We move casualties from places that an ambulance can't reach, and today four people carry each stretcher. We need an uncrewed, tracked, battery-driven evacuation vehicle that an operator drives by radio from its camera pictures.

1. Volume: 50 vehicles a year.
2. Payload: 300 kg, as one lying adult with equipment or as supplies, strapped down and covered from rain.
3. Loading: two helpers lift the casualty in from the side, over an edge no higher than 600 mm.
4. Size: at most 1.25 m wide and 2.6 m long, to fit our trailers.
5. Empty mass: at most 300 kg.
6. Speed: at least 8 km/h on firm, level ground.
7. Slopes: climb 25 degrees with full payload, and stay parked there without power.
8. Soft ground: mean ground pressure below 20 kPa with full payload.
9. Obstacles: at least 80 mm clear under the belly on hard ground.
10. Endurance: 2.5 hours of loaded driving at walking pace on level ground, on one charge.
11. Charging: from our existing 58 V, 20 A chargers.
12. Weather: outdoor use in rain and mud, -10 to 40 °C. It must ford 200 mm of water. Electrics protected to IP67.
13. Safety: people at either rear corner can stop it by hand. It must stop by itself when the radio link fails.
14. Recovery: a dead vehicle can be freed for towing without opening it, and can't be driven while freed.
15. Hygiene: the surface under the casualty comes off for washing without tools.

The maker is a steel fabrication and machining shop. This volume pays for no moulds or press tools, and the shop's deburring tumbler takes only small pieces.

---

**What the slope and the mud ask for**

I start with mass, because slope, brake and ground pressure all follow from it. My allowance for the empty vehicle is 225 kg. Adding up the pieces gives about 258 kg, so I size everything for 558 kg loaded, or 5.47 kN.

On 25 degrees gravity pulls with 5.47 x sin 25 = 2.31 kN. Rolling resistance at a tenth of the load on the ground adds 0.50 kN. Shared by two sprockets of 124 mm pitch radius, that is about 174 N m each. Parking needs 143 N m each.

For ground pressure I count the track between the first and last road wheels, 940 mm. Tracks 150 mm wide would give 19.4 kPa, which leaves nothing for a load that lies off centre. Tracks 200 mm wide give 14.6 kPa. With their centres 900 mm apart, the vehicle is 1,100 mm wide.

**Where the casualty lies**

A flat bed at rail height would be simple, but it puts the body at 515 mm. I hang a fabric cradle between two side rails instead. Its lowest line is at 370 mm, so the load rides 145 mm lower and centres itself. The rails' tops are at 532 mm, low enough to lift over.

The price is an inward pull. The cloth leaves each rail at 35 degrees, so 1.5 kN of weight per side becomes 1.5 / sin 35 = 2.6 kN in the cloth. Spread over 1,950 mm, this bends the rail most at its front overhang: 1.34 N/mm x 395² / 2 = 105 N m. The rail is 33.7 x 2.3 tube with a section modulus of 1.67 cm³, so it sees 63 MPa. Three posts on each side get a brace at 50 degrees on the inside, because the pull would otherwise bend them at the fender. The last post stands on a strut from the rear wall.

The cradle is sewn complete with chest, hip and leg straps. Fourteen webbing loops go round the rails into cam buckles, so it comes off by hand. The cover is a plain hemmed tarpaulin with sewn-on straps.

**A narrow hull between the tracks**

The hull is 604 mm wide and has three bays under gasketed lids: controls in front, battery in the middle, drives at the rear. It is 1.5 mm S355, laser-cut, folded and seam-welded. Sheet of 2 mm would be easier to weld flat but a third heavier. Stiffness comes from two bulkheads and the crossmembers. The tumbler deburrs small pieces, and the edges of deck, sides and fenders are brushed.

Three 40 x 40 x 2 tubes pass through the hull and carry the track beams. The rear one is worst, with about 1.5 kN at a wheel line 148 mm outside the hull. That is 222 N m, or 63 MPa, and leaves more than five times for jolts. Knees and the bulkhead help it further.

The track beam is a closed 40 x 60 x 2 tube because the wheels run 66 mm outside its middle. A bogie's 1.1 kN twists it by 72 N m, which is 8 MPa in the tube. An open channel of the same outline and wall would see about 400 MPa in plain torsion, above its yield.

**Wheels that follow stones**

Rigid axles would let one wheel lift the whole side. I pair four of the five road wheels in two bogies and put the middle one on an arm. When one wheel of a bogie climbs a stone, the pivot rises by half as much. The 10 mm plates swing 7 degrees on greased bushes, between rubber buffers and steel stops. There is no sprung heave; tyres, tracks and cloth do that work. Rough ground must therefore be taken slowly with a casualty aboard. The control board must start in a slow range and give full speed only when the operator selects it for firm ground; the model doesn't have this yet. The slow range's limit is still to be found by jolt tests with a dummy.

The idler sits on a slider in the beam's front end. An M16 screw pushes it through a spring preloaded to about 3.6 kN, and 30 mm of forward travel takes up 60 mm of track. In hard reverse the short rear run goes slack and the tight run goes round the idler: 2 x 2.18 kN = 4.4 kN, so the spring then gives about 8 mm. A stiffer spring would protect the track less when a stone gets in. Whether the slack lets teeth jump is still to be tested; if so, the jam nuts must preload the spring to 4.4 kN.

**Getting the torque out sideways**

A motor with its brake is 235 mm long. Set across the hull, it would leave 65 mm of each half for a gearbox. So the motors lie lengthwise, on bought bevel-helical gearboxes of 22.4:1.

- Rated: 9.1 x 22.4 x 0.93 = 190 N m, against 174 asked.
- Peak: 13 x 22.4 x 0.93 = 270 N m. I estimate 252 for a turn on a 25 degree slope, so that is for short moves only.
- Parked: the 11 N m spring-applied brake holds 11 x 22.4 = 246 N m, against 143.
- Speed: 4,800 / 22.4 = 214 rpm, and 13 teeth x 60 mm a turn gives 10 km/h.

The track's pull must not reach the gearbox. Each 42CrMo4 output shaft runs in two 6207 bearings in its own turned aluminium housing. At peak torque, with 1 kN standing in each run of track, the sprocket is pulled by 4.2 kN. It overhangs the outer bearing by 66.5 mm on a span of 74 mm, so that bearing carries 8 kN against a static rating of about 15 kN. An 8 mm drive plate from floor to deck takes the housing and ends in a tow eye. The sprocket is laser-cut wear plate and bolts on, so a worn one changes alone.

A sealed hull keeps the motors' heat in. Each motor's flat side therefore presses through a thermal pad on the hull wall, with a finned heat sink outside.

**Power, stopping and towing**

The 58 V charger suits a 51.2 V lithium iron phosphate pack. I take 80 Ah, or 4.1 kWh. Each motor at its rated point draws about 98 A, so the battery feed is 70 mm² with a 300 A fuse in it, and each controller gets 25 mm². The controllers stand on the deck in free air. Each has one plug, which passes a welded coaming. Motor leads run past the battery through grommets, in lanes beside the hull walls.

A stop button on each rear post cuts the coils of contactor, precharge relay and brakes. When the link fails, the controllers must ramp down and then the brakes must close. For towing, a T-handle on the rear wall pulls each brake open by cable and locks with a quarter turn. A switch beside the brake lever then keeps the contactor open.

**Building and servicing it**

The frame is welded in a jig, leak-tested and coated. Drive sets are lowered into the rear bay and bolted to their housings from outside. Bogies, wheels and sliders follow. The endless track goes on with the idler backed off; the sprocket is hooked into the slack loop and bolted to its hub. Then come electrics, battery, lids, rails and cradle. With the cradle off, the battery lifts out through its own hatch, and each controller unplugs above the deck.

**Check against the brief**

1. Volume: not met yet, because of one tool. The heat sink's profile needs an extrusion die of its own; no other piece that the shop makes needs a mould or press tool. The sink must be cut from a stock profile instead, to be chosen together with its new size (see 12).
2. Payload 300 kg: met for weight by the sums above, jolts to be tested. Three straps hold the load down. Rain cover is not met: the hems end 7 mm inside the cradle's edges, so water can run in. The cover must be widened to hang over the rails. On a cradle of 1,860 mm a very tall casualty's heels would reach past the end. So it is 1,950 mm long, the cover reaches as far forward, and 120 mm of each rail is left in front as a handle. Only someone taller than 1.95 m still lies with the heels past the end; please tell me whether that is enough. The cloth's lowest point in front is 88 mm above the front camera and 460 mm away from it, so it hides what lies more than about 10 degrees above the level. The ground and the horizon stay in the picture, but at the foot of a steep slope its top doesn't. The front camera must therefore move ahead of the cloth before release.
3. Loading edge: met, 532 mm along the sides and about 555 mm at the rails' rear ends, under the 600 allowed.
4. Size: met, 1.10 x 2.31 m, within 1.25 x 2.6.
5. Mass: met at about 258 kg of 300, but 15% over my allowance. Anything added must be paid for elsewhere.
6. Speed: met, 10 km/h by gearing for 8 asked.
7. Slope: met for the brake, 246 N m against 143. Torque isn't proven: 190 against 174, and 270 against 252 in a turn, leave under a tenth on a guessed resistance. A pull test has to measure it, and if it is higher, the gear ratio must rise. The tracks' grip on wet slopes is to be tested.
8. Ground pressure: met, 14.6 kPa, below 20.
9. Clearance: met, 89 mm against 80, under the drain plug, the lowest point between the tracks.
10. Endurance: to be tested. At an average of 1.2 kW, 2.5 hours take 3.0 kWh of the 3.7 kWh in a pack charged to 90%.
11. Charging: met, through a 58 V, 20 A socket.
12. Weather: not met for heat, otherwise to be tested. The deck lies 60 mm above the fording depth, but the lower rear ports and the shaft seals are under water. Heat is the weak spot: in a long pull at rated torque, in still air at 40 °C, I estimate 86 °C in the drive bay, where fan and contactor are good for 85. The motors' thermistors have to guard it. The sinks must also grow until my estimate lies well below 85 °C, and the bay's temperature has to be measured in a long pull; their size has to be worked out, and they will add mass.
13. Stopping: met by hand, with a button at each rear corner. Braking on loss of link is planned but not shown; its delay and stopping distance have to be measured.
14. Recovery: met, from the rear wall, by two T-handles; while either is pulled, its brake's switch keeps the contactor open.
15. Washing: met, by buckles alone. The cover stays tied to the nose by one screwed strap and is folded forward.

You won't find the larger sinks from a stock profile, the wider cover or the front camera's new place in the model that follows yet. They have to be drawn before we release it for building. The slow range has to work before anyone is carried.

design.py (build123d, millimetres) builds the pieces and their assembly, and ends with product, the parts list, where each made piece names the folder of its shop programs. Its other words: bodies: what moves as one, the first standing still; joins: how the copies of a body hold; joints: a tree, each at 0 in the pose drawn; stops: copies that meet at the end of a range; couples: gears, screws, belts and cables; followers: pushed along until they touch; rolls: how it runs on the floor; cables: drawn only; order: each copy with the way it comes from, and how far; show: about six seconds of the product at work; along: threaded on before the wire is fixed; bends: pressed aside as the other moves; carries: the load of its use; yearly: how many are made in a year; spec: the ratings, loads, sizes and flows of such a product; drives: what moves each axis; tools: tool points with their payload; tolerances: datums, sizes and fits that matter, by piece. Part 1 of 4:

FILE: design.py
"""Tracked casualty evacuation vehicle: x across, y toward the rear, z up; the lamp plates face y = 0."""
import math

from build123d import *


SIDES = (-1, 1)
ON_FLOOR = (Align.CENTER, Align.CENTER, Align.MIN)
CLEAR = {2: 2.35, 3: 3.4, 4: 4.5, 6: 6.6, 8: 9, 10: 11, 12: 13.5, 16: 17.5}  # clearance holes by thread

# Tracks
TRACK_X, TRACK_W = 450, 200
LINKS, BELT_T = 60, 12
LUG_H, LUG_ROOT, LUG_TIP = 20, 26, 14
WINDOW_W, BAR_L = 24, 18  # sprocket windows along the middle, and the bars between them
HORN_X, HORN_W, HORN_H = 27, 14, 22  # guide horns
TREAD = BELT_T + LUG_H

# Running gear
IDLER_Y, IDLER_Z, IDLER_D = 170, 180, 240
IDLER_RIM_D, IDLER_RIM_T, IDLER_WEB, IDLER_HUB_D, GLUE_PLAY = 220, 3, 6, 58, 0.1
WHEEL_D, WHEEL_W, WHEEL_RIM_D, WHEEL_HUB_L = 150, 50, 100, 60
WHEEL_SEAT_D, AXLE_SEAT_D = 46.98, 19.98  # the turning outer rings are pressed in (N7), the standing inner rings slide on
WHEEL_SEAL, CAP_SKIRT, CAP_H = (30, 47, 7), 6.5, 23  # DIN 3760 lip seal on the inner side of each hub, a cap on the outer
WHEEL_Z = TREAD + WHEEL_D / 2
WHEEL_PITCH = 235
WHEEL_Y = [408 + k * WHEEL_PITCH for k in range(5)]
TEETH, SPROCKET_R, SPROCKET_TIP, SPROCKET_T = 13, 124, 139, 8
SPOKES, SPOKE_W, SPOKE_R = 8, 14, (58, 103)
SPROCKET_Y, SPROCKET_Z = 1576, 172  # rear drive, raised clear of the ground run
WHEEL_BEARING = (20, 47, 14)  # 6204-2RS: bore, outside, width
BEARING_SPAN, SPACER_D = 44, (20.5, 26)  # over both wheel bearings; the sleeve between them
AXLE_COLLAR, AXLE_THREAD, AXLE_NOSE, SHOULDER_RELIEF = WHEEL_SEAL[0], 16, 26, 0.5  # a hub's shoulder is shorter than the sleeve, so the nut loads no ball
BEAM_X, BEAM_W, BEAM_H, BEAM_Y = 384, 40, 60, (226, 1340)  # track beam, level with the idler
DOUBLER_L, DOUBLER_T = 54, 5  # carries a crossmember's moment into the beam's top and bottom walls
WEB_DOUBLER_L, WEB_DOUBLER_T = 40, 6  # does the same for a pivot pin's moment, on the beam's inner wall
KNEE_Z, KNEE_TOP = 108, 204  # a knee in line with the rear bulkhead props each end of the crossmember that carries the rear bogies
ARM_X, ARM_T, ARM_REACH, ARM_EYE, ARM_SWING = 408, 10, 105, 22, 7
PIVOT_D, BOSS_D, BOSS_L, END_FLOAT = 25, 40, 60, 0.3
PIN_BORE_D, PIN_BORE_L = 16, 36  # lightens the pivot pin's tail, and ends short of the collar
BUSH_OD, BUSH_L, THRUST_WASHER = 28, 20, (26, 44, 1.5)  # ISO 3547 bushes and ISO 6525 thrust washers
PIVOT_SEAL, SEAL_SEAT, NIPPLE_THREAD = (PIVOT_D, 32, 4), 4.5, 6  # a lip seal in each end of the boss lets grease out over the thrust washer, and no mud in
BOGIE_Y = [WHEEL_Y[0] + WHEEL_PITCH / 2, WHEEL_Y[3] + WHEEL_PITCH / 2]
ARM_Y = WHEEL_Y[2] - ARM_REACH
PIVOT_Y = [BOGIE_Y[0], ARM_Y, BOGIE_Y[1]]
BUFFER_D, BUFFER_H, BUFFER_Y, BUFFER_PRELOAD = 40, 30, 60, 1.5
PAD_Z = IDLER_Z - BEAM_H / 2 - BUFFER_H + BUFFER_PRELOAD
PAD_L, PAD_T, STOP_H, STOP_T, DROOP_Y = 50, 8, 25, 6, 50  # steel stops meet the beam before a buffer is crushed
SLIDER_W, SLIDER_H, SLIDER_WALL, SLIDER_Y = 30, 50, 3, (145, 470)  # precision tube to EN 10305-5
LINER_L, LINER_LIP, LINER_GLUE, LINER_PLAY = 280, 3, 1, 0.8  # both gaps take up what the tubes stray
TENSION_Z, TENSION_SCREW_L, TENSION_PITCH, TENSION_TRAVEL = 243, 300, 2, (-35, 30)  # M16 over the beam; it takes up 60 of track
LUG_T, ANCHOR_Y, ANCHOR_T, ANCHOR_W, ANCHOR_TOE = 15, 361, 20, 25, 50
SPRING_WIRE, SPRING_OD, SPRING_FITTED, SPRING_FREE, SPRING_COILS, SEAT_T = 10, 56, 156, 190, 10, 3

# Track drive, measured across from the middle of the vehicle
DRIVE_BEARING, SEAL = (35, 72, 17), (35, 52, 7)  # 6207-2RS; DIN 3760 lip seal
DRIVE_PLATE_T, DRIVE_PLATE_AHEAD, REGISTER_PLAY = 8, 76, 0.2  # from the output's axis; the play allows for welding
HOUSING_X, HOUSING_D, FLANGE_D, FLANGE_T, FLANGE_PCD = (291, 412), 84, 134, 14, 104
DRIVE_BEARING_X, SEAL_X, CIRCLIP_T, CIRCLIP_D = (301, 375), (395, 402), 2.5, 75  # DIN 472 groove
O_RING_D, O_RING_CORD, O_GROOVE = 120, 3, (4, 2.3)
SHAFT_X, SHAFT_END_D, SHAFT_SEAT_D, SHAFT_COLLAR = (200, 469), 30, 35.01, 42  # the seat lies in the middle of 35 k6
GEAR_SEAT_D, HUB_SEAT_D = 29.99, 30.04  # 30 h6 slides into the gearbox; the hub is shrunk onto 30 s6, so that friction takes the reversing torque
KEY, KEY_SUNK, KEYS = (8, 7), 4, {"gearbox": (242, 70), "hub": (443, 45)}  # DIN 6885 A 8 x 7: middle and length
HUB_X, HUB_D, HUB_FLANGE_D, HUB_FLANGE_T, HUB_PCD, CAP_T = (415, 470), 56, 110, 10, 86, 6
RATIO, MOTOR_X, GEAR_REACH = 22.4, 233.5, 112  # GEAR_REACH: from the output's axis to the motor's flange
MOTOR_Y, MOTOR_Z = SPROCKET_Y - GEAR_REACH, SPROCKET_Z
MOTOR_L, MOTOR_FLAT, MOTOR_FLANGE, MOTOR_PCD, MOTOR_PILOT, MOTOR_PLATE = 178, 85, 130, 145, 110, 12  # a square case, flat between its fluted corners
HEAT_PAD, HEAT_PAD_Y = (140, 80, 2.5), 1380  # squeezed to 2 between each motor and the hull's side
SINK, SINK_Y, SINK_Z, SINK_BASE = (160, 46, 150), 1410, 180, 4  # width, height over the fins and length of the heat sink outside it
SINK_FINS, FIN_T, FIN_PITCH, SINK_STUDS = 14, 2, 12, (108, 110)  # upright fins, so that water and mud run out; two give way to the nuts
BRAKE_D, BRAKE_L, BRAKE_PCD = 124, 57, 108
LEVER_Z, LEVER_R, LEVER_LEAN, LEVER_SWING, RELEASE_STROKE, RELEASE_SHANK = 45, 95, 45, 6, 10, 40  # hand release, pulled from the rear wall
LEVER_T, SWITCH_R, SWITCH_PRESSED = 6, 82, 0.9  # the lever at rest holds a switch closed
SWITCH, SWITCH_HOLES, SWITCH_FOOT, PLUNGER = (19.8, 10.2, 6.4), 9.5, 2.9, (-2.5, 8.9)  # subminiature microswitch; its plunger's tip from the middle of its holes

# Hull
SHEET, PLATE = 1.5, 3  # the hull is of S355
EDGE_BREAK = 0.3  # brushed onto the cut edges of the large sheets; small pieces are tumbled
HULL_X, DECK_Z = 302, 260
INSIDE_X = HULL_X - SHEET
FLOOR_Z, GLACIS_Y, HULL_END = 100, 690, 1672
NOSE_Y, NOSE_Z = (-3, 27), (200, 265)
STATION_Y = (15.5, 580, 1134)  # posts and braces; the rear two stand over the bulkheads
CROSS = 40
CROSS_Y = (355, *[y + (SHEET + CROSS) / 2 for y in STATION_Y[1:]])  # crossmembers; the rear two lie against the bulkheads
LID_L, LID_T, LID_LAP, LID_EDGE = 510, 2.5, 30, 14
LIDS = [(310, 303), (590, 857), (590, 1411)]  # width and middle of each
NUT_BODY, NUT_HOLE, NUT_HEAD, FOAM = 8.9, 9.2, 2, 3  # blind rivet nuts, whose holes close to 9.04 when coated; lids seat on their heads and squeeze the foam by a third
WELD_NUT_HOLE = 8  # DIN 929 M6
CONTROLLER_X, CONTROLLER_Y, CONTROLLER_W, CONTROLLER_L, CONTROLLER_H = 229, 400, 128, 200, 68
CONTROLLER_HOLES, CONTROLLER_FOOT, CONTROLLER_LIFT = (88, 228), 6, 10  # its base stands on four bosses
COAMING, COAMING_R, COAMING_Z = (100, 150, 3), 6, (248, 268)  # it stiffens the deck round the window that passes the plug, and keeps the seal above standing water
COAMING_FOAM, COAMING_LAP = 6, 8  # the coaming's edge squeezes the foam by a third
CONTROLLER_PLUG, CONTROLLER_SOCKET = (66, 46, 46), (6, 14)  # the socket's floor and mouth under the bosses
GLAND_X, GLAND_Y = 270, (120, 190)
LOOM_X, LOOM_Z, LOOM_PITCH, GROMMET_HOLE, GUIDE_Y = 268, 228, 10, 46, (765, 950)
REAR_PORTS = {"left stop": (-125, 160, 16), "right stop": (125, 160, 16), "vent": (0, 160, 16), "left release": (-125, 215, 16), "right release": (125, 215, 16),
              "camera": (0, 228, 16), "isolator": (-52, 205, 32), "charge": (52, 210, 22)}  # x, z, thread
DRAIN_Y, DRAIN_BOSS = 1648, (26, 8)  # under the floor
TOW_Y, TOW_Z, TOW_EYE = HULL_END + 32, 175, 24

# Frame, fenders and rails
TUBE, TUBE_WALL, TUBE_R = 25, 2, 3
CROSSBAR_X, CROSSBAR_Z, UPRIGHT_W = 283, 322, 50
FENDER_Z, FENDER_T, FENDER_X, FENDER_L, FENDER_SLOPE = 380, 1.5, (298, 340, 503), 1340, 43
LIP_H, LIP_ANGLE, LIP_SLOTS, LIP_PITCH, FENDER_BEND_R = 30, 70, 8, 165, 2
RIB_Y = (*STATION_Y[1:], 1320)
LAMP_X, LAMP_Z, LAMP_BEZEL, LAMP_LENS, LAMP_THREAD = 340, 322, 46, 38, 32
RAIL_X, RAIL_Z, RAIL_D, RAIL_WALL, RAIL_Y = 367, 515, 33.7, 2.3, (-500, 1710)
RAIL_BEND, RAIL_BEND_R, RAIL_TAIL, RAIL_RISE = 60, 70, 52, 16
RAIL_BOLT_Z, RAIL_LUG_T, SLEEVE_D, SLEEVE_WELD = 422, 5, 12, 15  # the rails unbolt from their posts
BRACE_X, BRACE_ANGLE = 229, 50  # where the braces' middles cross the crossbar's top
POST_Y, STRUT_L, STRUT_ANGLE = (*STATION_Y, HULL_END + TUBE / 2), 250, 55  # the last post stands on a strut from the rear wall
BUTTON_X, BUTTON_Z, BUTTON_BOX, BUTTON_ENTRY, BUTTON_SCREWS = 325, 420, (68, 53), 13.5, ((0, -27), (0, 27))  # a stop button on each last post
ANTENNA_X, ANTENNA_Y, ANTENNA_D, ANTENNA_H, ANTENNA_BASE = -478, 115, 30, 200, 72
CLIP_X, CLIP_DROP = (-440, -380), 8  # the antenna's lead runs close under the fender, clear of the track
CAMERA_X, CAMERA_Y, CAMERA_Z = 187, 70, 281

# Cradle and cover
CLOTH, HEM = 2, 25  # webbing and doubled coated fabric; the cover is one layer, doubled in its hem
WEBBING, NARROW_WEBBING, BUCKLE_L, BUCKLE_CAM = 50, 25, 38, 21
BELT_Y, BELT_SHOULDER, BELT_SIDE, BELT_HIP = (660, 1200), 120, 50, 40  # hip and chest straps, which open to 1,850
LEG_STRAP_Y, BELT_SEWN = 255, 24  # the leg strap opens to 1,250; BELT_SEWN: half the angle along the cradle
CRADLE_Y, CRADLE_R, CRADLE_FLANK = (-380, 1570), 505, 35
LOOP_Y, STRAP_Y, LOOP_NECK = (-355, -35, 320, 660, 1010, 1360, 1545), (-255, 900, 1488), 38
LOOP_LAP, LOOP_TAB_X, LOOP_TAIL = 75, 91, 30  # each loop is sewn on top of the cradle and buckled under it
COVER_Y, COVER_X, COVER_TAB = (-377.5, 1565), RAIL_X - LOOP_NECK, (-174, 225)
COVER_TROUGH = [(-375, 396), (-90, 408), (0, 408), (250, 428), (1565, 420)]  # y, z of the slack cloth along the middle
COVER_CREST = [(-285, 300), (60, 340), (200, 430), (300, 508), (400, 575), (500, 622), (650, 672), (850, 712), (1000, 696), (1200, 668), (1380, 636), (1480, 575), (1620, 410)]
COVER_FULL = [(-285, 3), (300, 3.6), (850, 3), (1300, 4.2), (1565, 4.2)]  # y, how square the shoulders are
BILLOW_X, BILLOW_Y, BILLOW_REACH = (-390, -170), (960, 1200, 1350, 1450), 228  # where spare cloth spills over the left rail
COVER_FOLDS = [(-290, 390, -30, 500, 15, 30), (-140, 215, 10, 410, 16, 26), (-200, 310, -80, 440, 10, 24), (20, 440, 180, 450, 14, 32), (170, 450, 270, 390, 14, 28),
               (-280, 660, -120, 860, 13, 34), (20, -20, 280, 20, 16, 34), (-280, -40, -150, -210, 10, 26), (60, 700, 200, 560, 9, 26), (190, 760, 270, 620, 11, 26),
               (150, 170, 280, 150, 12, 28), (-65, -390, -50, -280, 10, 24), (-282, 950, -282, 1380, 20, 30)]  # from x, y to x, y; height, width

# Electrics
BATTERY, BATTERY_Y, BEARER_Z, BEARER, BEARER_T, BATTERY_PAD = (476, 430, 125), 857, 119, 30, 3, FOAM
BATTERY_PLAY, END_PAD, PAD_SQUEEZE, CLAMP_T = 5.5, 8, 1, 5  # foam fills the play at both ends
SLEEVE_L, SLEEVE_SQUEEZE = 75, 1.5  # and rubber sleeves on the clamp screws at both sides
BATTERY_PLUG, PLUG_IN, POWER_WELL, SIGNAL_WELL = (70, 108, 33), 30, (150, 180, 50), (70, 80, 45)  # the wells leave room for fingers
BATTERY_Z, CLAMP_X = BEARER_Z + BEARER_T + BATTERY_PAD - PAD_SQUEEZE, BATTERY[0] / 2 + 3 + BATTERY_PLAY
TRAY, TRAY_T, TRAY_Y, TRAY_MOUNTS, MOUNT_H, TRAY_BEARER_T = (230, 300), 5, 365, (190, 270), 15, 4
TRAY_WAIST, TRAY_WINDOW = (170, 220), (100, 60)
TRAY_Z = IDLER_Z + CROSS / 2 + TRAY_BEARER_T + MOUNT_H
BOARD, BOARD_HOLES, BOARD_Y, STANDOFF_L = (130, 90, 1.6), (120, 80), 430, 10
BOXES = {"converter": (-45, 295), "radio": (45, 295)}  # middles on the tray
BOX, BOX_HOLES = (70, 100), 116
PANEL_W, PANEL_Y, PANEL_Z, PANEL_T = 200, (1225, 1635), 122, 2.5
FAN_Y, FAN, FAN_BORE, FAN_HUB, FAN_HOLES = 1579, (92, 25), 88, 37, 82.5  # it drives the bay's air along the floor and over the drives
BUS_Y, BUS, BUS_FEET, INSULATOR_H = {"minus": 1255, "plus": 1305}, (160, 20, 8), 136, 25
TRUNK_X, BRANCH_X, SMALL_WAYS = 10, 44, (-12, -27)  # a bar's ways: M8 for the battery, M6 for the controllers and for thin wires
SMALL_FUSE, RELAY, RESISTOR = (20, 36, 24), (28, 34, 36), (18, 48, 16)
MAIN_FUSE, FUSE_STUDS, STUD_L = (36, 90, 30), 60, 16  # its two M8 studs lie along y
CONTACTOR, CONTACTOR_POLES, POLE_DEPTH = (58, 58, 66), 30, 12  # its two poles are tapped M8
ISOLATOR, ISOLATOR_STUDS, ISOLATOR_STUD_L, ISOLATOR_KEY = (64, 44), 38, 18, 15  # its case lies inside the wall; two M10 studs; a flat on its neck keeps it from turning
LUGS = {"battery": (70, 8, 22, 4, 17, 20, 28), "isolator": (70, 10, 22, 4, 17, 24, 28), "cable": (25, 6, 13, 2, 11, 13, 24), "charge": (4, 6, 10, 1, 5.5, 11, 14),
        "branch": (4, 8, 14, 1, 5.5, 16, 14), "wire": (1.5, 6, 10, 1, 3.5, 11, 12)}  # mm2, thread, palm's width and thickness, barrel's size, offset and height
STRAIGHT_LUG_L = 45  # from the stud to the barrel's mouth
PLUGS = {"supply": (-42, -1), "lamps": (0, -1), "radio": (40, -1), "stop": (-35, 1), "battery": (0, 1), "contactor": (38, 1)}  # x, front or rear edge of the board
SIDE_PLUGS = {"controller": -18, "brake": 18}  # y on both side edges of the board
PANEL_UNITS = {"fuse": (-71, 1465, 110, 6), "contactor": (TRUNK_X, 1465, 74, 6), "resistor": (66, 1490, 60, 3), "relay": (66, 1400, 46, 3),
               "converter fuse": (-36, 1400, 48, 3), "charge fuse": (-36, 1490, 48, 3)}  # x, y, screw spacing along y, thread


def sin(angle):
    return math.sin(math.radians(angle))


def cos(angle):
    return math.cos(math.radians(angle))


def tan(angle):
    return math.tan(math.radians(angle))


def polar(radius, angle):
    return Vector(radius * cos(angle), radius * sin(angle))


def circle_of(pcd, count, start=45):
    return [tuple(polar(pcd / 2, start + k * 360 / count))[:2] for k in range(count)]


def corners_of(width, length):
    return [(a * width / 2, b * length / 2) for a in SIDES for b in SIDES]


def turned(profile):
    """A body of revolution about z from (radius, z) corners."""
    with BuildPart() as part:
        with BuildSketch(Plane.XZ):
            Polygon(*profile, align=None)
        revolve(axis=Axis.Z)
    return part.part


def ring(bore, outside, length):
    with BuildPart() as part:
        Cylinder(outside / 2, length, align=ON_FLOOR)
        Hole(bore / 2)
    return part.part


def tube(width, height, wall, length, start=0, end=0):
    """Hollow section along z from 0; start and end are mitres that lean across its width."""
    with BuildPart() as part:
        with BuildSketch(Plane.XY.offset(-width)):
            RectangleRounded(width, height, TUBE_R)
            RectangleRounded(width - 2 * wall, height - 2 * wall, max(TUBE_R - wall, 0.5), mode=Mode.SUBTRACT)
        extrude(amount=length + 2 * width)
        split(bisect_by=Plane((0, 0, 0), z_dir=(-sin(start), 0, cos(start))))
        split(bisect_by=Plane((0, 0, length), z_dir=(sin(end), 0, -cos(end))))
    return part.part


def folds(corners, radius):
    """The path of a folded sheet's middle through its corners: start, heading, and steps of (straight, turn, radius)."""
    legs = [Vector(b) - Vector(a) for a, b in zip(corners, corners[1:])]
    headings = [math.degrees(math.atan2(leg.Y, leg.X)) for leg in legs]
    turns = [(b - a + 180) % 360 - 180 for a, b in zip(headings, headings[1:])] + [0]
    cuts = [0] + [radius * tan(abs(turn) / 2) for turn in turns]
    return corners[0], headings[0], [(leg.length - cuts[k] - cuts[k + 1], turns[k], radius) for k, leg in enumerate(legs)]


def walk(path):
    """Each step of a path as its start, heading, end of the straight, turn, radius and centre of the bend."""
    at, heading = Vector(path[0]), path[1]
    for straight, turn, radius in path[2]:
        end = at + polar(straight, heading)
        centre = end + polar(math.copysign(radius, turn), heading + 90)
        yield at, heading, end, turn, radius, centre
        heading += turn
        at = centre + polar(math.copysign(radius, turn), heading - 90)


def section_of(path, thickness):
    """The section of a folded sheet, in the XZ plane."""
    with BuildSketch(Plane.XZ) as section:
        with BuildLine():
            ends = []
            for half in (thickness / 2, -thickness / 2):
                for at, heading, end, turn, radius, centre in walk(path):
                    edge = Line(at + polar(half, heading + 90), end + polar(half, heading + 90))
                    if turn:
                        ThreePointArc(*[centre + polar(math.copysign(radius, turn) - half, heading - 90 + turn * k / 2) for k in range(3)])
                ends.append((Vector(path[0]) + polar(half, path[1] + 90), edge @ 1))
            for a, b in zip(*ends):
                Line(a, b)
        make_face()
    return section.sketch


def strip(path, thickness, width):
    with BuildPart() as part:
        extrude(section_of(path, thickness), amount=width / 2, both=True)
    return part.part


# ---------------------------------------------------------------- hull

GLACIS_TOP = (NOSE_Y[1], NOSE_Z[0] + TUBE_R)
GLACIS = math.degrees(math.atan2(GLACIS_TOP[1] - FLOOR_Z, GLACIS_Y - GLACIS_TOP[0]))
BOTTOM_PATH = folds([(GLACIS_TOP[0] + sin(GLACIS) * SHEET / 2, GLACIS_TOP[1] + SHEET / 2), (GLACIS_Y, FLOOR_Z + SHEET / 2),
                     (HULL_END - SHEET / 2, FLOOR_Z + SHEET / 2), (HULL_END - SHEET / 2, DECK_Z - SHEET)], 1.5 * SHEET)


def floor_at(y):
    return FLOOR_Z + SHEET + max(GLACIS_Y - y, 0) * tan(GLACIS)


def lid_holes(width):
    across, along = round(width / 120), 4
    w, l = width - 2 * LID_EDGE, LID_L - 2 * LID_EDGE
    return [(w * (i / across - 0.5), l * (j / along - 0.5)) for i in range(across + 1) for j in range(along + 1) if i in (0, across) or j in (0, along)]


LID_SCREWS = [(x, middle + y) for width, middle in LIDS for x, y in lid_holes(width)]
CONTROLLER_SCREWS = [(s * CONTROLLER_X + x, CONTROLLER_Y + y) for s in SIDES for x, y in corners_of(*CONTROLLER_HOLES)]
GLANDS = [(s * GLAND_X, y) for s in SIDES for y in GLAND_Y]


def make_hull_bottom():
    """Sloping nose, floor and rear wall in one sheet; its x runs toward the rear."""
    with BuildPart() as part:
        extrude(section_of(BOTTOM_PATH, SHEET), amount=INSIDE_X, both=True)
        with BuildSketch(Plane.YZ.offset(HULL_END)):
            for x, z, thread in REAR_PORTS.values():
                with Locations((-x, z)):
                    Circle((thread + 0.3) / 2)
            x, z, thread = REAR_PORTS["isolator"]
            with Locations((-x, z + ISOLATOR_KEY + 0.2)):
                Rectangle(thread, thread / 2, align=(Align.CENTER, Align.MIN), mode=Mode.SUBTRACT)
        extrude(amount=-SHEET, mode=Mode.SUBTRACT)
        with Locations((DRAIN_Y, 0, FLOOR_Z + SHEET)):
            Hole(CLEAR[16] / 2, SHEET + 1)
    return part.part


def hull_side_blank():
    with BuildPart() as part:
        with BuildSketch():
            Polygon((NOSE_Y[0], NOSE_Z[0]), (NOSE_Y[1], NOSE_Z[0]), (GLACIS_Y, FLOOR_Z), (HULL_END, FLOOR_Z), (HULL_END, DECK_Z),
                    (NOSE_Y[1], DECK_Z), (NOSE_Y[1], NOSE_Z[1]), (NOSE_Y[0], NOSE_Z[1]), align=None)
            with Locations([(y, IDLER_Z) for y in CROSS_Y]):
                RectangleRounded(CROSS + 0.4, CROSS + 0.4, TUBE_R, mode=Mode.SUBTRACT)
            with Locations((SPROCKET_Y, SPROCKET_Z)):
                Circle(HOUSING_D / 2 + 0.5, mode=Mode.SUBTRACT)
                with Locations(circle_of(FLANGE_PCD, 4)):
                    Circle(CLEAR[10] / 2 + 0.5, mode=Mode.SUBTRACT)
        extrude(amount=SHEET)
    return part.part


def make_hull_side():
    with BuildPart() as part:
        add(hull_side_blank())
        chamfer([edge for face in part.faces().filter_by(Plane.XY) for edge in face.outer_wire().edges()], EDGE_BREAK)
    return part.part


def deck_blank():
    with BuildPart() as part:
        with BuildSketch():
            with Locations((0, NOSE_Y[1])):
                Rectangle(2 * INSIDE_X, HULL_END - NOSE_Y[1], align=(Align.CENTER, Align.MIN))
            for width, middle in LIDS:
                with Locations((0, middle)):
                    RectangleRounded(width - 2 * LID_LAP, LID_L - 2 * LID_LAP, 8, mode=Mode.SUBTRACT)
            with Locations([(s * CONTROLLER_X, CONTROLLER_Y) for s in SIDES]):
                RectangleRounded(COAMING[0] + 0.4, COAMING[1] + 0.4, COAMING_R, mode=Mode.SUBTRACT)
            with Locations(LID_SCREWS + CONTROLLER_SCREWS):
                Circle(NUT_HOLE / 2, mode=Mode.SUBTRACT)
            with Locations(GLANDS):
                Circle(16.3 / 2, mode=Mode.SUBTRACT)  # M16 x 1.5 cable glands
        extrude(amount=SHEET)
    return part.part


def make_deck():
    """Its edges are broken round the top and on both sides of the hatches."""
    with BuildPart() as part:
        add(deck_blank())
        under, top = part.faces().filter_by(Plane.XY).sort_by(Axis.Z)
        hatches = [wire for face in (under, top) for wire in face.inner_wires().sort_by(SortBy.LENGTH)[-len(LIDS):]]
        chamfer([edge for wire in (top.outer_wire(), *hatches) for edge in wire.edges()], EDGE_BREAK)
    return part.part


def make_coaming():
    """A slice of hollow section, seal-welded through the deck."""
    width, length, wall = COAMING
    with BuildPart() as part:
        with BuildSketch():
            RectangleRounded(width, length, COAMING_R)
            RectangleRounded(width - 2 * wall, length - 2 * wall, COAMING_R - wall, mode=Mode.SUBTRACT)
        extrude(amount=COAMING_Z[1] - COAMING_Z[0])
    return part.part


def bulkhead(y, windows=()):
    with BuildPart() as part:
        with BuildSketch():
            with Locations((0, floor_at(y - SHEET / 2))):
                Rectangle(2 * INSIDE_X, DECK_Z - SHEET - floor_at(y - SHEET / 2), align=(Align.CENTER, Align.MIN))
                Circle(10, mode=Mode.SUBTRACT)  # limber hole to the drain
            with Locations([(x, LOOM_Z) for x in (-LOOM_X, 0, LOOM_X)]):
                Circle(GROMMET_HOLE / 2, mode=Mode.SUBTRACT)
            for x in windows:
                with Locations((x, IDLER_Z - 15)):
                    SlotOverall(220, 60, mode=Mode.SUBTRACT)
        extrude(amount=SHEET)
    return part.part


def make_front_bulkhead():
    """A crossmember lies behind its windows and carries the load there."""
    return bulkhead(STATION_Y[1], (-140, 140))


def make_rear_bulkhead():
    return bulkhead(STATION_Y[2])


def make_drive_plate():
    """About the output's axis. It spans from floor to deck and back to the rear wall, which take the sprocket's overhung load, and ends in a tow eye."""
    ahead, floor, top = -DRIVE_PLATE_AHEAD, FLOOR_Z + 3 - SPROCKET_Z, DECK_Z - 4 - SPROCKET_Z
    wall, eye = HULL_END - SPROCKET_Y, Vector(TOW_Y - SPROCKET_Y, TOW_Z - SPROCKET_Z)
    with BuildPart() as part:
        with BuildSketch() as outline:
            Polygon((ahead, floor), (wall, floor), eye + polar(TOW_EYE, -38), eye + polar(TOW_EYE, 38), (wall, top), (ahead, top), align=None)
            fillet(outline.vertices().group_by(Axis.X)[0], 12)
            with Locations(eye):
                Circle(TOW_EYE)
                Circle(TOW_EYE / 2, mode=Mode.SUBTRACT)
        extrude(amount=DRIVE_PLATE_T)
        Hole((HOUSING_D + REGISTER_PLAY) / 2)
        with Locations(circle_of(FLANGE_PCD, 4)):
            Hole(CLEAR[10] / 2)
    return part.part


SINK_HOLE = 8  # clears a weld stud's flange


def sink_outline():
    """Corners of the extruded section, with its base on y = 0."""
    half, height = SINK[0] / 2, SINK[1]
    fins = [x for x in ((k - (SINK_FINS - 1) / 2) * FIN_PITCH for k in range(SINK_FINS)) if abs(x) != SINK_STUDS[0] / 2]
    comb = [(x + s * FIN_T / 2, y) for x in fins for s, y in ((-1, SINK_BASE), (-1, height), (1, height), (1, SINK_BASE))]
    return [(half, 0), (half, SINK_BASE), *comb[::-1], (-half, SINK_BASE), (-half, 0)]


def make_heat_sink():
    """Bedded in thermal compound on the hull's side, opposite a motor."""
    with BuildPart() as part:
        with BuildSketch():
            Polygon(*sink_outline(), align=None)
        extrude(amount=SINK[2] / 2, both=True)
        with Locations([Plane.XZ * Pos(at) for at in corners_of(*SINK_STUDS)]):
            Hole(SINK_HOLE / 2)
    return part.part


def make_loom_guide():
    """Welded to the hull's side, it carries the cables past the battery in a grommet."""
    with BuildPart() as part:
        with BuildSketch():
            Rectangle(INSIDE_X - LOOM_X, GROMMET_HOLE + 8, align=(Align.MIN, Align.CENTER))
            Circle(GROMMET_HOLE / 2 + 4)
            Circle(GROMMET_HOLE / 2, mode=Mode.SUBTRACT)
        extrude(amount=SHEET)
    return part.part


def lid(width):
    with BuildPart() as part:
        with BuildSketch():
            RectangleRounded(width, LID_L, LID_EDGE)
            with Locations(lid_holes(width)):
                Circle((CLEAR[6] + 0.4) / 2, mode=Mode.SUBTRACT)
        extrude(amount=LID_T)
    return part.part


def lid_gasket(width):
    """Closed-cell EPDM foam, drawn at its free thickness."""
    with BuildPart() as part:
        with BuildSketch():
            RectangleRounded(width, LID_L, LID_EDGE)
            RectangleRounded(width - 2 * LID_LAP, LID_L - 2 * LID_LAP, 8, mode=Mode.SUBTRACT)
            with Locations(lid_holes(width)):
                Circle(7, mode=Mode.SUBTRACT)
        extrude(amount=FOAM)
    return part.part


def make_front_lid():
    return lid(LIDS[0][0])


def make_bay_lid():
    return lid(LIDS[1][0])


def make_front_gasket():
    return lid_gasket(LIDS[0][0])


def make_bay_gasket():
    return lid_gasket(LIDS[1][0])


def make_controller_gasket():
    """Closed-cell EPDM foam, stuck under the controller and drawn at its free thickness."""
    width, length, _ = COAMING
    with BuildPart() as part:
        with BuildSketch():
            RectangleRounded(width + COAMING_LAP, length + COAMING_LAP, COAMING_R + COAMING_LAP / 2)
            RectangleRounded(width - 2 * COAMING_LAP, length - 2 * COAMING_LAP, 2, mode=Mode.SUBTRACT)
        extrude(amount=COAMING_FOAM)
    return part.part


# ---------------------------------------------------------------- frame

UNDER_FENDER = FENDER_Z - FENDER_T
POST_L = RAIL_Z - RAIL_D / 2 - FENDER_Z
CROSS_L = 2 * (BEAM_X - DOUBLER_T) - BEAM_W
GUSSET_L = (CROSSBAR_Z - TUBE - NOSE_Z[1]) / sin(FENDER_SLOPE)


def slope_x(z):
    """Where the underside of the fender's inner slope, carried on downward, is at height z."""
    return FENDER_X[1] - (UNDER_FENDER - z) / tan(FENDER_SLOPE)


def slope_z(x):
    return UNDER_FENDER - (FENDER_X[1] - x) * tan(FENDER_SLOPE)


def brace_foot(z):
    return BRACE_X + (z - CROSSBAR_Z) / tan(BRACE_ANGLE)


def brace_length(z):
    return (RAIL_X - TUBE / 2 - brace_foot(z)) / cos(BRACE_ANGLE)


def make_front_beam():
    return tube(NOSE_Y[1] - NOSE_Y[0], NOSE_Z[1] - NOSE_Z[0], TUBE_WALL, 2 * INSIDE_X)


def make_crossmember():
    return tube(CROSS, CROSS, TUBE_WALL, CROSS_L)


def make_crossbar():
    with BuildPart() as part:
        add(tube(TUBE, TUBE, TUBE_WALL, 2 * CROSSBAR_X))
        with Locations(Plane((0, TUBE / 2, CROSSBAR_X), z_dir=(0, 1, 0))):
            Hole(NUT_HOLE / 2, TUBE_WALL + 1)
    return part.part


def make_gusset():
    return tube(TUBE, TUBE, TUBE_WALL, GUSSET_L, 90 - FENDER_SLOPE, 90 - FENDER_SLOPE)


def make_front_brace():
    return tube(TUBE, TUBE, TUBE_WALL, brace_length(CROSSBAR_Z), 90 - BRACE_ANGLE, -BRACE_ANGLE)


def make_deck_brace():
    return tube(TUBE, TUBE, TUBE_WALL, brace_length(DECK_Z), 90 - BRACE_ANGLE, -BRACE_ANGLE)


def make_tail_strut():
    """It lies against the rear wall, and its top is cut level for a post."""
    return tube(TUBE, TUBE, TUBE_WALL, STRUT_L, 0, 90 - STRUT_ANGLE)


def make_button_bracket():
    """About the stop button's middle; its outer edge is welded to a post."""
    with BuildPart() as part:
        with BuildSketch():
            with Locations((-BUTTON_BOX[0] / 2, 0)):
                RectangleRounded(BUTTON_BOX[0] / 2 + RAIL_X + TUBE / 2 - TUBE_R - BUTTON_X, BUTTON_BOX[0], 5, align=(Align.MIN, Align.CENTER))
            with Locations(*BUTTON_SCREWS):
                Circle(CLEAR[4] / 2, mode=Mode.SUBTRACT)
        extrude(amount=PLATE)
    return part.part


def make_post():
    with BuildPart() as part:
        add(tube(TUBE, TUBE, TUBE_WALL, POST_L))
        with Locations([Plane((s * TUBE / 2, 0, RAIL_BOLT_Z - FENDER_Z), z_dir=(s, 0, 0)) for s in SIDES]):
            CounterSinkHole(SLEEVE_D / 2 + 0.1, SLEEVE_WELD / 2, TUBE_WALL + 1, 90)
    return part.part


def make_post_sleeve():
    """Welded into the countersinks of a post and dressed flush, so that the rail's bolt clamps solid metal."""
    return ring(CLEAR[8], SLEEVE_D, TUBE)


def make_centre_upright():
    with BuildPart() as part:
        with BuildSketch() as outline:
            Rectangle(UPRIGHT_W, CROSSBAR_Z - NOSE_Z[1], align=(Align.CENTER, Align.MIN))
            fillet(outline.vertices().group_by(Axis.Y)[-1], 3)
        extrude(amount=PLATE)
    return part.part


def make_lamp_plate():
    step, under_bar = CROSSBAR_X - 5, CROSSBAR_Z - TUBE + 2
    with BuildPart() as part:
        with BuildSketch() as outline:
            Polygon((slope_x(NOSE_Z[1]), NOSE_Z[1]), (HULL_X + 3, NOSE_Z[1]), (485, UNDER_FENDER - 5), (FENDER_X[2] - 4, UNDER_FENDER - 5), (FENDER_X[2] - 4, UNDER_FENDER),
                    (FENDER_X[1], UNDER_FENDER), (step, slope_z(step)), (step, under_bar), (slope_x(under_bar), under_bar), align=None)
            fillet(outline.vertices().sort_by_distance((FENDER_X[1], UNDER_FENDER))[0], 5)
            with Locations((LAMP_X, LAMP_Z)):
                Circle((LAMP_THREAD + 0.5) / 2, mode=Mode.SUBTRACT)
        extrude(amount=PLATE)
    return part.part


def make_fender_rib():
    with BuildPart() as part:
        with BuildSketch() as outline:
            Polygon((HULL_X, 205), (HULL_X + 14, 205), (336, 262), (345, 344), (FENDER_X[2] - 8, 364), (FENDER_X[2] - 8, UNDER_FENDER), (FENDER_X[1], UNDER_FENDER), (HULL_X, slope_z(HULL_X)), align=None)
            fillet(outline.vertices().sort_by_distance((FENDER_X[1], UNDER_FENDER))[0], 5)
            fillet(outline.vertices().sort_by_distance((345, 344))[0], 12)
        extrude(amount=PLATE)
    return part.part


def fender_path(side):
    middle, shift = FENDER_Z - FENDER_T / 2, FENDER_T / 2 * tan(FENDER_SLOPE / 2)
    corners = [(FENDER_X[0], middle - (FENDER_X[1] - shift - FENDER_X[0]) * tan(FENDER_SLOPE)), (FENDER_X[1] - shift, middle), (FENDER_X[2], middle),
               (FENDER_X[2] + LIP_H / tan(LIP_ANGLE), middle + LIP_H)]
    return folds([(side * x, z) for x, z in corners][::side], FENDER_BEND_R + FENDER_T / 2)


def fender_blank(side):
    """A flat top between an inner slope and an outer lip with lashing slots."""
    lip = Plane((side * FENDER_X[2], 0, FENDER_Z - FENDER_T / 2), x_dir=(0, 1, 0), z_dir=(sin(LIP_ANGLE), 0, -side * cos(LIP_ANGLE)))
    lip_l = LIP_H / sin(LIP_ANGLE)
    with BuildPart() as part:
        extrude(section_of(fender_path(side), FENDER_T), amount=FENDER_L, dir=(0, 1, 0))
        with BuildSketch(lip):
            with Locations((FENDER_L / 2, 18)):
                with GridLocations(LIP_PITCH, 0, LIP_SLOTS, 1):
                    SlotOverall(54, 9)
            Polygon((0, 10), (30, lip_l), (0, lip_l), align=None)
            Polygon((FENDER_L, 10), (FENDER_L, lip_l), (FENDER_L - 30, lip_l), align=None)
        extrude(amount=FENDER_T, both=True, mode=Mode.SUBTRACT)
        with Locations([(side * RAIL_X, y + 6, FENDER_Z) for y in STATION_Y]):
            Hole(3, FENDER_T + 1)  # drains the post above it
        if side * ANTENNA_X > 0:
            with Locations((ANTENNA_X, ANTENNA_Y, FENDER_Z)):
                Hole(16.3 / 2, FENDER_T + 1)  # 5/8 inch bulkhead N socket
    return part.part


def fender(side):
    """Its outline and its slots are broken on both faces."""
    with BuildPart() as part:
        add(fender_blank(side))
        bends = part.faces().filter_by(GeomType.CYLINDER).sort_by(SortBy.AREA)[-4:]
        flats = part.faces().filter_by(GeomType.PLANE).sort_by(SortBy.AREA)[-6:]
        edges = [edge for face in bends + flats for edge in face.edges()]
        chamfer([edge for edge in edges if edges.count(edge) == 1 and not edge.is_closed], EDGE_BREAK)
    return part.part


def make_left_fender():
    return fender(-1)


def make_right_fender():
    return fender(1)


def make_rail():
    """Straight along y from the front handle, turned in toward x at the rear."""
    with BuildPart() as part:
        with BuildLine() as path:
            straight = Line((0, RAIL_Y[0]), (0, RAIL_Y[1]))
            bend = JernArc(straight @ 1, (0, 1), RAIL_BEND_R, -RAIL_BEND)
            PolarLine(bend @ 1, RAIL_TAIL, 90 - RAIL_BEND)
        with BuildSketch(Plane.XZ.offset(-RAIL_Y[0])):
            Circle(RAIL_D / 2)
            Circle(RAIL_D / 2 - RAIL_WALL, mode=Mode.SUBTRACT)
        sweep(path=path.line)
    return part.part


LUG_BEVEL, LUG_LAND = 30, 0.5  # the lug's top is bevelled to lie against the rail
LUG_TOP = RAIL_Z - RAIL_BOLT_Z - (RAIL_D / 2 - (TUBE / 2 + RAIL_LUG_T - LUG_LAND) * cos(LUG_BEVEL)) / sin(LUG_BEVEL)


def rail_lug_blank():
    with BuildPart() as part:
        with BuildSketch():
            Polygon((-14, 0), (14, 0), (22, LUG_TOP), (-22, LUG_TOP), align=None)
            Circle(14)
            Circle(CLEAR[8] / 2 + 0.5, mode=Mode.SUBTRACT)
        extrude(amount=RAIL_LUG_T)
    return part.part


def make_rail_lug():
    with BuildPart() as part:
        add(rail_lug_blank())
        split(bisect_by=Plane((0, LUG_TOP, RAIL_LUG_T - LUG_LAND), z_dir=(0, -sin(LUG_BEVEL), cos(LUG_BEVEL))))
    return part.part


def make_camera_bracket():
    with BuildPart() as part:
        with BuildSketch() as outline:
            Rectangle(36, CAMERA_Z - DECK_Z + 16, align=(Align.CENTER, Align.MIN))
            fillet(outline.vertices().group_by(Axis.Y)[-1], 8)
            with Locations((0, CAMERA_Z - DECK_Z)):
                Circle(16.3 / 2, mode=Mode.SUBTRACT)
        extrude(amount=SHEET)
    return part.part


# ---------------------------------------------------------------- suspension and wheels

DROP = IDLER_Z - WHEEL_Z
WHEEL_SEAT_X = TRACK_X - BEARING_SPAN / 2
BEAM_IN, BEAM_OUT = BEAM_X - BEAM_W / 2, BEAM_X + BEAM_W / 2
PAD_W = ARM_X - BEAM_IN
AXLE_SPIGOT, PIVOT_SEAT_D = 20, PIVOT_D - 0.04
PIVOT_START, PIVOT_END = ARM_X - THRUST_WASHER[2] - END_FLOAT / 2, ARM_X + BOSS_L + THRUST_WASHER[2] + END_FLOAT / 2
STOP_Y = BUFFER_Y + PAD_L / 2
STOP_Z = IDLER_Z - (BEAM_H / 2 + (STOP_Y + STOP_T) * sin(ARM_SWING)) / cos(ARM_SWING)
LUG_Y = SLIDER_Y[0] - LUG_T


def make_track_beam():
    with BuildPart() as part:
        add(tube(BEAM_W, BEAM_H, TUBE_WALL, BEAM_Y[1] - BEAM_Y[0]))
        with Locations([Plane.YZ * Pos(0, y - BEAM_Y[0]) for y in PIVOT_Y]):
            Hole(PIVOT_D / 2)
    return part.part


def make_beam_doubler():
    with BuildPart() as part:
        with BuildSketch():
            RectangleRounded(DOUBLER_L, BEAM_H, 3)
        extrude(amount=DOUBLER_T)
    return part.part


def make_web_doubler():
    """Welded all round to the track beam, and to the pivot pin's tail that passes through it."""
    with BuildPart() as part:
        with BuildSketch():
            RectangleRounded(WEB_DOUBLER_L, BEAM_H, 3)
            Circle(PIVOT_D / 2 + 0.05, mode=Mode.SUBTRACT)
        extrude(amount=WEB_DOUBLER_T)
    return part.part


def make_crossmember_knee():
    """Between the hull's side and a doubler, against the crossmember's front wall."""
    end = BEAM_IN - DOUBLER_T
    with BuildPart() as part:
        with BuildSketch():
            Polygon((HULL_X, KNEE_Z), (HULL_X + 6, KNEE_Z), (end, IDLER_Z - CROSS / 2 - 4), (end, KNEE_TOP), (HULL_X, KNEE_TOP), align=None)
        extrude(amount=PLATE)
    return part.part


def make_slider_liner():
    """Bonded into the beam's mouth, with its lip at z = 0; a groove along each side clears the beam's weld bead."""
    width, height = BEAM_W - 2 * TUBE_WALL - LINER_GLUE, BEAM_H - 2 * TUBE_WALL - LINER_GLUE
    with BuildPart() as part:
        with BuildSketch():
            RectangleRounded(width, height, TUBE_R)
            with Locations([place for s in SIDES for place in ((s * (width / 2 + 9.2), 0), (0, s * (height / 2 + 9.2)))]):
                Circle(10, mode=Mode.SUBTRACT)
        extrude(amount=LINER_L)
        with BuildSketch():
            RectangleRounded(BEAM_W, BEAM_H, TUBE_R)
        extrude(amount=-LINER_LIP)
        with BuildSketch():
            RectangleRounded(SLIDER_W + LINER_PLAY, SLIDER_H + LINER_PLAY, 2)
        extrude(amount=LINER_L, both=True, mode=Mode.SUBTRACT)
        chamfer(part.faces().sort_by(Axis.Z)[0].inner_wires()[0].edges(), 1)
    return part.part


def make_slider():
    with BuildPart() as part:
        add(tube(SLIDER_W, SLIDER_H, SLIDER_WALL, SLIDER_Y[1] - SLIDER_Y[0]))
        with Locations(Plane.YZ * Pos(0, IDLER_Y - SLIDER_Y[0])):
            Hole(PIVOT_D / 2)
    return part.part


def make_slider_lug():
    """Closes the slider's front end, and takes the tension screw over it."""
    half, foot, eye = SLIDER_W / 2 + 4, IDLER_Z - SLIDER_H / 2 - 4 - TENSION_Z, SPRING_OD / 2 - 4
    with BuildPart() as part:
        with BuildSketch() as outline:
            Polygon((-half, foot), (half, foot), (eye, 0), (-eye, 0), align=None)
            fillet(outline.vertices().group_by(Axis.Y)[0], 5)
            Circle(eye)
            Circle(CLEAR[16] / 2, mode=Mode.SUBTRACT)
        extrude(amount=LUG_T)
    return part.part


def make_tension_anchor():
    """The screw runs along x; the long foot spreads its thrust along the track beam."""
    foot, toe = IDLER_Z + BEAM_H / 2 - TENSION_Z, ANCHOR_T + ANCHOR_TOE
    with BuildPart() as part:
        with BuildSketch():
            Polygon((0, foot), (toe, foot), (toe, foot + 6), (ANCHOR_T, foot + 13), (ANCHOR_T, 16), (0, 16), align=None)
        extrude(amount=ANCHOR_W)
        with Locations(Plane.YZ * Pos(0, ANCHOR_W / 2)):
            Hole(16 / 2)  # M16
    return part.part


SPIGOT_R = SPRING_OD / 2 - SPRING_WIRE - 0.5
SEAT_PROFILE = [(8.25, 0), (SPRING_OD / 2, 0), (SPRING_OD / 2, SEAT_T), (SPIGOT_R, SEAT_T), (SPIGOT_R, SEAT_T + 7), (SPIGOT_R - 1, SEAT_T + 8), (8.25, SEAT_T + 8)]


def make_spring_seat():
    return turned(SEAT_PROFILE)


def make_recoil_spring():
    return ring(SPRING_OD - 2 * SPRING_WIRE, SPRING_OD, SPRING_FITTED)


def stub_profile(tail_d, tail_l, collar_d, collar_l, seat_d, seat_l, lead=0.7, nose=AXLE_NOSE):
    """A welded tail below z = 0, then a collar, a seat with its lead-in, a pilot for the washer and an M16 nose with its relief."""
    t, c, s, n = tail_d / 2, collar_d / 2, seat_d / 2, AXLE_THREAD / 2
    end = collar_l + seat_l
    return [(0, -tail_l), (t - 1, -tail_l), (t, 1 - tail_l), (t, 0), (c, 0), (c, collar_l - 0.7), (c - 0.7, collar_l), (s, collar_l), (s, end - lead), (s - 0.7, end),
            (n, end), (n, end + 2.5), (n - 1.5, end + 2.5), (n - 1.5, end + 5.5), (n, end + 5.5), (n, end + nose - 1.5), (n - 1.5, end + nose), (0, end + nose)]


WHEEL_AXLE = stub_profile(AXLE_SPIGOT - 0.1, ARM_T - 1, AXLE_COLLAR, WHEEL_SEAT_X - ARM_X - ARM_T, AXLE_SEAT_D, BEARING_SPAN - 0.5)
IDLER_AXLE = stub_profile(PIVOT_D - 0.1, SLIDER_W + 4, AXLE_COLLAR, WHEEL_SEAT_X - BEAM_X - SLIDER_W / 2, AXLE_SEAT_D, BEARING_SPAN - 0.5)
PIVOT_PIN = stub_profile(PIVOT_D - 0.1, BEAM_W + WEB_DOUBLER_T + 4, BOSS_D, PIVOT_START - BEAM_OUT, PIVOT_SEAT_D, PIVOT_END - PIVOT_START, 2)


def make_wheel_axle():
    return turned(WHEEL_AXLE)

def make_idler_axle():
    return turned(IDLER_AXLE)


def make_pivot_pin():
    with BuildPart() as part:
        add(turned(PIVOT_PIN))
        with Locations(Plane((0, 0, PIVOT_PIN[0][1]), z_dir=(0, 0, -1))):
            Hole(PIN_BORE_D / 2, PIN_BORE_L)
    return part.part


def boss_bore():
    """From one end to the other: a seal's seat with its lead-in, and the seat of both bushes."""
    seal, bush = PIVOT_SEAL[1] / 2, BUSH_OD / 2
    end = [(seal + 0.5, 0), (seal, 1), (seal, SEAL_SEAT), (bush + 0.5, SEAL_SEAT), (bush, SEAL_SEAT + 1)]
    return end + [(r, BOSS_L - z) for r, z in end[::-1]]


def make_pivot_boss():
    r = BOSS_D / 2
    with BuildPart() as part:
        add(turned([*boss_bore(), (r - 0.3, BOSS_L), (r, BOSS_L - 0.3), (r, 0.3), (r - 0.3, 0)]))
        with Locations(Plane((0, BOSS_D / 2, BOSS_L / 2), z_dir=(0, 1, 0))):
            Hole(NIPPLE_THREAD / 2, BOSS_D / 2)  # M6, between the bushes
    return part.part


def rocker(reaches):
    """A plate from the pivot at the origin down to a wheel at each reach; one with a single wheel has a heel for its droop stop.
    Each wheel twists its leg, which therefore has no opening."""
    crown, sole = (18, 30), -DROP - ARM_EYE

    def leg(reach):
        s, toe = math.copysign(1, reach), abs(reach) + ARM_EYE
        return [(s * x, z) for x, z in ((28, 1 - DROP), (toe - 40, sole), (toe, sole), (toe, 17 - DROP), crown)]

    heel, arch = [(-DROOP_Y - 10, -70), (-DROOP_Y - 10, -30), (-crown[0], crown[1])], (0, -52)
    with BuildPart() as part:
        with BuildSketch() as outline:
            Polygon(*leg(reaches[-1]), *([arch, *leg(reaches[0])] if len(reaches) > 1 else heel)[::-1], align=None)
            fillet(outline.vertices(), 14)
            Circle(BOSS_D / 2 + 0.1, mode=Mode.SUBTRACT)
            with Locations([(reach, -DROP) for reach in reaches]):
                Circle(AXLE_SPIGOT / 2 + 0.05, mode=Mode.SUBTRACT)
        extrude(amount=ARM_T)
    return part.part


def make_bogie_plate():
    return rocker((-WHEEL_PITCH / 2, WHEEL_PITCH / 2))


def make_arm_plate():
    return rocker((ARM_REACH,))


def make_buffer_pad():
    """Welded to a bogie or arm along x = 0, it reaches under the track beam."""
    with BuildPart() as part:
        with BuildSketch() as outline:
            Rectangle(PAD_W, PAD_L, align=(Align.MAX, Align.CENTER))
            fillet(outline.vertices().group_by(Axis.X)[0], 14)
            with Locations((BEAM_X - ARM_X, 0)):
                Circle(8 / 2, mode=Mode.SUBTRACT)  # M8
        extrude(amount=PAD_T)
    return part.part


def make_bump_stop():
    """Welded to a bogie or arm along x = 0; its top edge meets the track beam across both side walls."""
    with BuildPart() as part:
        with BuildSketch():
            Polygon((0, 0), (-PAD_W, 0), (-PAD_W, -10), (15 - PAD_W, -STOP_H), (0, -STOP_H), align=None)
        extrude(amount=STOP_T)
    return part.part


SPACER_L = BEARING_SPAN - 2 * WHEEL_BEARING[2]


def make_bearing_spacer():
    return ring(*SPACER_D, SPACER_L)


def seat_profile():
    """A hub's bore from its outer end inward: one seat for the cap and a bearing, the shoulder, and one for a bearing and the seal."""
    r, half, upper, lower = WHEEL_SEAT_D / 2, WHEEL_HUB_L / 2, SPACER_L / 2 - SHOULDER_RELIEF, -SPACER_L / 2
    return [(r + 1, half), (r, half - 1), (r, upper), (r - 3, upper), (r - 3, lower), (r, lower), (r, 1 - half), (r + 1, -half)]


def make_idler_tyre():
    return ring(IDLER_RIM_D + GLUE_PLAY, IDLER_D + GLUE_PLAY, WHEEL_W)


def make_idler_hub():
    return turned([(IDLER_HUB_D / 2, -WHEEL_HUB_L / 2), (IDLER_HUB_D / 2, WHEEL_HUB_L / 2), *seat_profile()])


def make_idler_rim():
    return ring(IDLER_RIM_D - 2 * IDLER_RIM_T, IDLER_RIM_D, WHEEL_W)


def make_idler_disc():
    with BuildPart() as part:
        with BuildSketch():
            Circle(IDLER_RIM_D / 2 - IDLER_RIM_T - 0.1)
            Circle(IDLER_HUB_D / 2 + 0.1, mode=Mode.SUBTRACT)
            with PolarLocations(70, 6):
                Circle(24, mode=Mode.SUBTRACT)
        extrude(amount=IDLER_WEB)
    return part.part


# ---------------------------------------------------------------- track drive

FLANGE_X = HULL_X + DRIVE_PLATE_T
SPROCKET_X = TRACK_X - SPROCKET_T / 2
CIRCLIP_X = DRIVE_BEARING_X[0] - END_FLOAT - CIRCLIP_T


def housing_profiles():
    """Outside and bore from the inner end outward; z is the distance from the vehicle's middle."""
    (a, b), r, f, seat, seal = HOUSING_X, HOUSING_D / 2, FLANGE_D / 2, DRIVE_BEARING[1] / 2, SEAL[1] / 2
    shoulder, lip = DRIVE_BEARING_X[1] + DRIVE_BEARING[2], SEAL_X[1] + SEAL[2]
    outside = [(r - 1.02, a), (r - 0.02, a + 1), (r - 0.02, FLANGE_X), (f, FLANGE_X), (f, FLANGE_X + FLANGE_T - 1), (f - 1, FLANGE_X + FLANGE_T), (r, FLANGE_X + FLANGE_T), (r, b - 6), (r - 6, b)]
    bore = [(seat + 1, a), (seat, a + 1), (seat, shoulder), (seal + 6, shoulder), (seal, shoulder + 2), (seal, lip), (19, lip), (19, b)]
    return outside, bore


def make_bearing_housing():
    outside, bore = housing_profiles()
    with BuildPart() as part:
        add(turned(outside + bore[::-1]))
        with Locations((0, 0, CIRCLIP_X - 0.15)):
            Cylinder(CIRCLIP_D / 2, CIRCLIP_T + 0.15, align=ON_FLOOR, mode=Mode.SUBTRACT)
        with BuildSketch(Plane.XY.offset(FLANGE_X)):
            Circle(O_RING_D / 2 + O_GROOVE[0])
            Circle(O_RING_D / 2, mode=Mode.SUBTRACT)
        extrude(amount=O_GROOVE[1], mode=Mode.SUBTRACT)
        with Locations([(x, y, FLANGE_X + FLANGE_T) for x, y in circle_of(FLANGE_PCD, 4)]):
            Hole(CLEAR[10] / 2, FLANGE_T + 1)
    return part.part


def shaft_profile():
    (a, b), gear, hub, seat, collar = SHAFT_X, GEAR_SEAT_D / 2, HUB_SEAT_D / 2, SHAFT_SEAT_D / 2, SHAFT_COLLAR / 2
    inner, outer, step = DRIVE_BEARING_X[0] + DRIVE_BEARING[2], DRIVE_BEARING_X[1], HOUSING_X[0] + 2
    return [(gear - 1, a), (gear, a + 1), (gear, step), (seat - 0.7, step), (seat, step + 2), (seat, inner), (collar, inner), (collar, outer), (seat, outer),
            (seat, HUB_X[0] - 2), (seat - 0.7, HUB_X[0]), (hub, HUB_X[0]), (hub, b - 1), (hub - 1, b)]


END_THREAD = (12, 26, 33)  # M12: thread and drilled depth


def make_output_shaft():
    with BuildPart() as part:
        add(turned([(0, SHAFT_X[0]), *shaft_profile(), (0, SHAFT_X[1])]))
        with BuildSketch(Plane.YZ.offset(SHAFT_END_D / 2 - KEY_SUNK)):
            for x, length in KEYS.values():
                with Locations((0, x)):
                    SlotOverall(length, KEY[0], rotation=90)
        extrude(amount=KEY[1], mode=Mode.SUBTRACT)
        with Locations((0, 0, SHAFT_X[1])):
            Hole(END_THREAD[0] / 2, END_THREAD[1])
            Hole(10.2 / 2, END_THREAD[2])
    return part.part


KEYWAY_TO = SHAFT_END_D / 2 + 3.3
HUB_OUTSIDE = [(HUB_D / 2 - 1, HUB_X[0]), (HUB_D / 2, HUB_X[0] + 1), (HUB_D / 2, SPROCKET_X - HUB_FLANGE_T), (HUB_FLANGE_D / 2, SPROCKET_X - HUB_FLANGE_T), (HUB_FLANGE_D / 2, SPROCKET_X),
               (HUB_D / 2 - 0.02, SPROCKET_X), (HUB_D / 2 - 0.02, HUB_X[1] - 1), (HUB_D / 2 - 1.02, HUB_X[1])]
HUB_BORE = [(SHAFT_END_D / 2 + 0.5, HUB_X[0]), (SHAFT_END_D / 2, HUB_X[0] + 0.5), (SHAFT_END_D / 2, HUB_X[1])]


def make_sprocket_hub():
    with BuildPart() as part:
        add(turned(HUB_OUTSIDE + HUB_BORE[::-1]))
        with Locations((0, 0, HUB_X[0])):
            Box(KEYWAY_TO, KEY[0], HUB_X[1] - HUB_X[0], align=(Align.MIN, Align.CENTER, Align.MIN), mode=Mode.SUBTRACT)
        with Locations([(x, y, SPROCKET_X) for x, y in circle_of(HUB_PCD, 4)]):
            Hole(10 / 2, HUB_FLANGE_T + 1)  # M10
    return part.part


def make_sprocket():
    """Each gap seats one core bar of the track; the first gap lies on x."""
    root, seat, flare = SPROCKET_R - BELT_T / 2, BAR_L / 2 - 1, 35
    with BuildSketch() as gap:
        Polygon((root, -seat), (root + 30, -seat - 30 * tan(flare)), (root + 30, seat + 30 * tan(flare)), (root, seat), align=None)
        fillet(gap.vertices().group_by(Axis.X)[0], 5)
    with BuildSketch() as windows:
        Circle(SPOKE_R[1])
        Circle(SPOKE_R[0], mode=Mode.SUBTRACT)
        with PolarLocations(SPOKE_R[1], SPOKES):
            Rectangle(2 * SPOKE_R[1], SPOKE_W, mode=Mode.SUBTRACT)
        fillet(windows.vertices(), 8)
    with BuildPart() as part:
        with BuildSketch():
            Circle(SPROCKET_TIP)
            with PolarLocations(0, TEETH):
                add(gap.sketch, mode=Mode.SUBTRACT)
            Circle(HUB_D / 2, mode=Mode.SUBTRACT)
            with Locations(circle_of(HUB_PCD, 4)):
                Circle(CLEAR[10] / 2, mode=Mode.SUBTRACT)
            add(windows.sketch, mode=Mode.SUBTRACT)
        extrude(amount=SPROCKET_T)
    return part.part


def make_end_cap():
    return ring(CLEAR[12], HUB_D - 6, CAP_T)


# ---------------------------------------------------------------- battery seat, trays and board

CLAMP_INSET = 10  # from the battery's ends
CLAMP_Y = [BATTERY_Y + s * (BATTERY[1] / 2 - CLAMP_INSET) for s in SIDES]
BEARER_HOLE = BEARER_T + BATTERY_PLAY + CLAMP_INSET
TRAY_BEARER_Y = (TRAY_Y - TRAY[1] / 2, STATION_Y[1] - SHEET / 2)
PANEL_PATH = folds([(-PANEL_W / 2, FLOOR_Z + SHEET), (-PANEL_W / 2, PANEL_Z - PANEL_T / 2), (PANEL_W / 2, PANEL_Z - PANEL_T / 2), (PANEL_W / 2, FLOOR_Z + SHEET)], 1.5 * PANEL_T)
BUS_FEET_AT = [(s * BUS_FEET / 2, y) for y in BUS_Y.values() for s in SIDES]
BUS_WAYS = {TRUNK_X: 8, **dict.fromkeys((-BRANCH_X, BRANCH_X, *SMALL_WAYS), 6)}
FAN_SCREWS = [(x, FAN_Y + y) for x, y in corners_of(FAN_HOLES, FAN_HOLES)]
PANEL_SCREWS = {name: [(x, y + s * span / 2) for s in SIDES] for name, (x, y, span, thread) in PANEL_UNITS.items()}
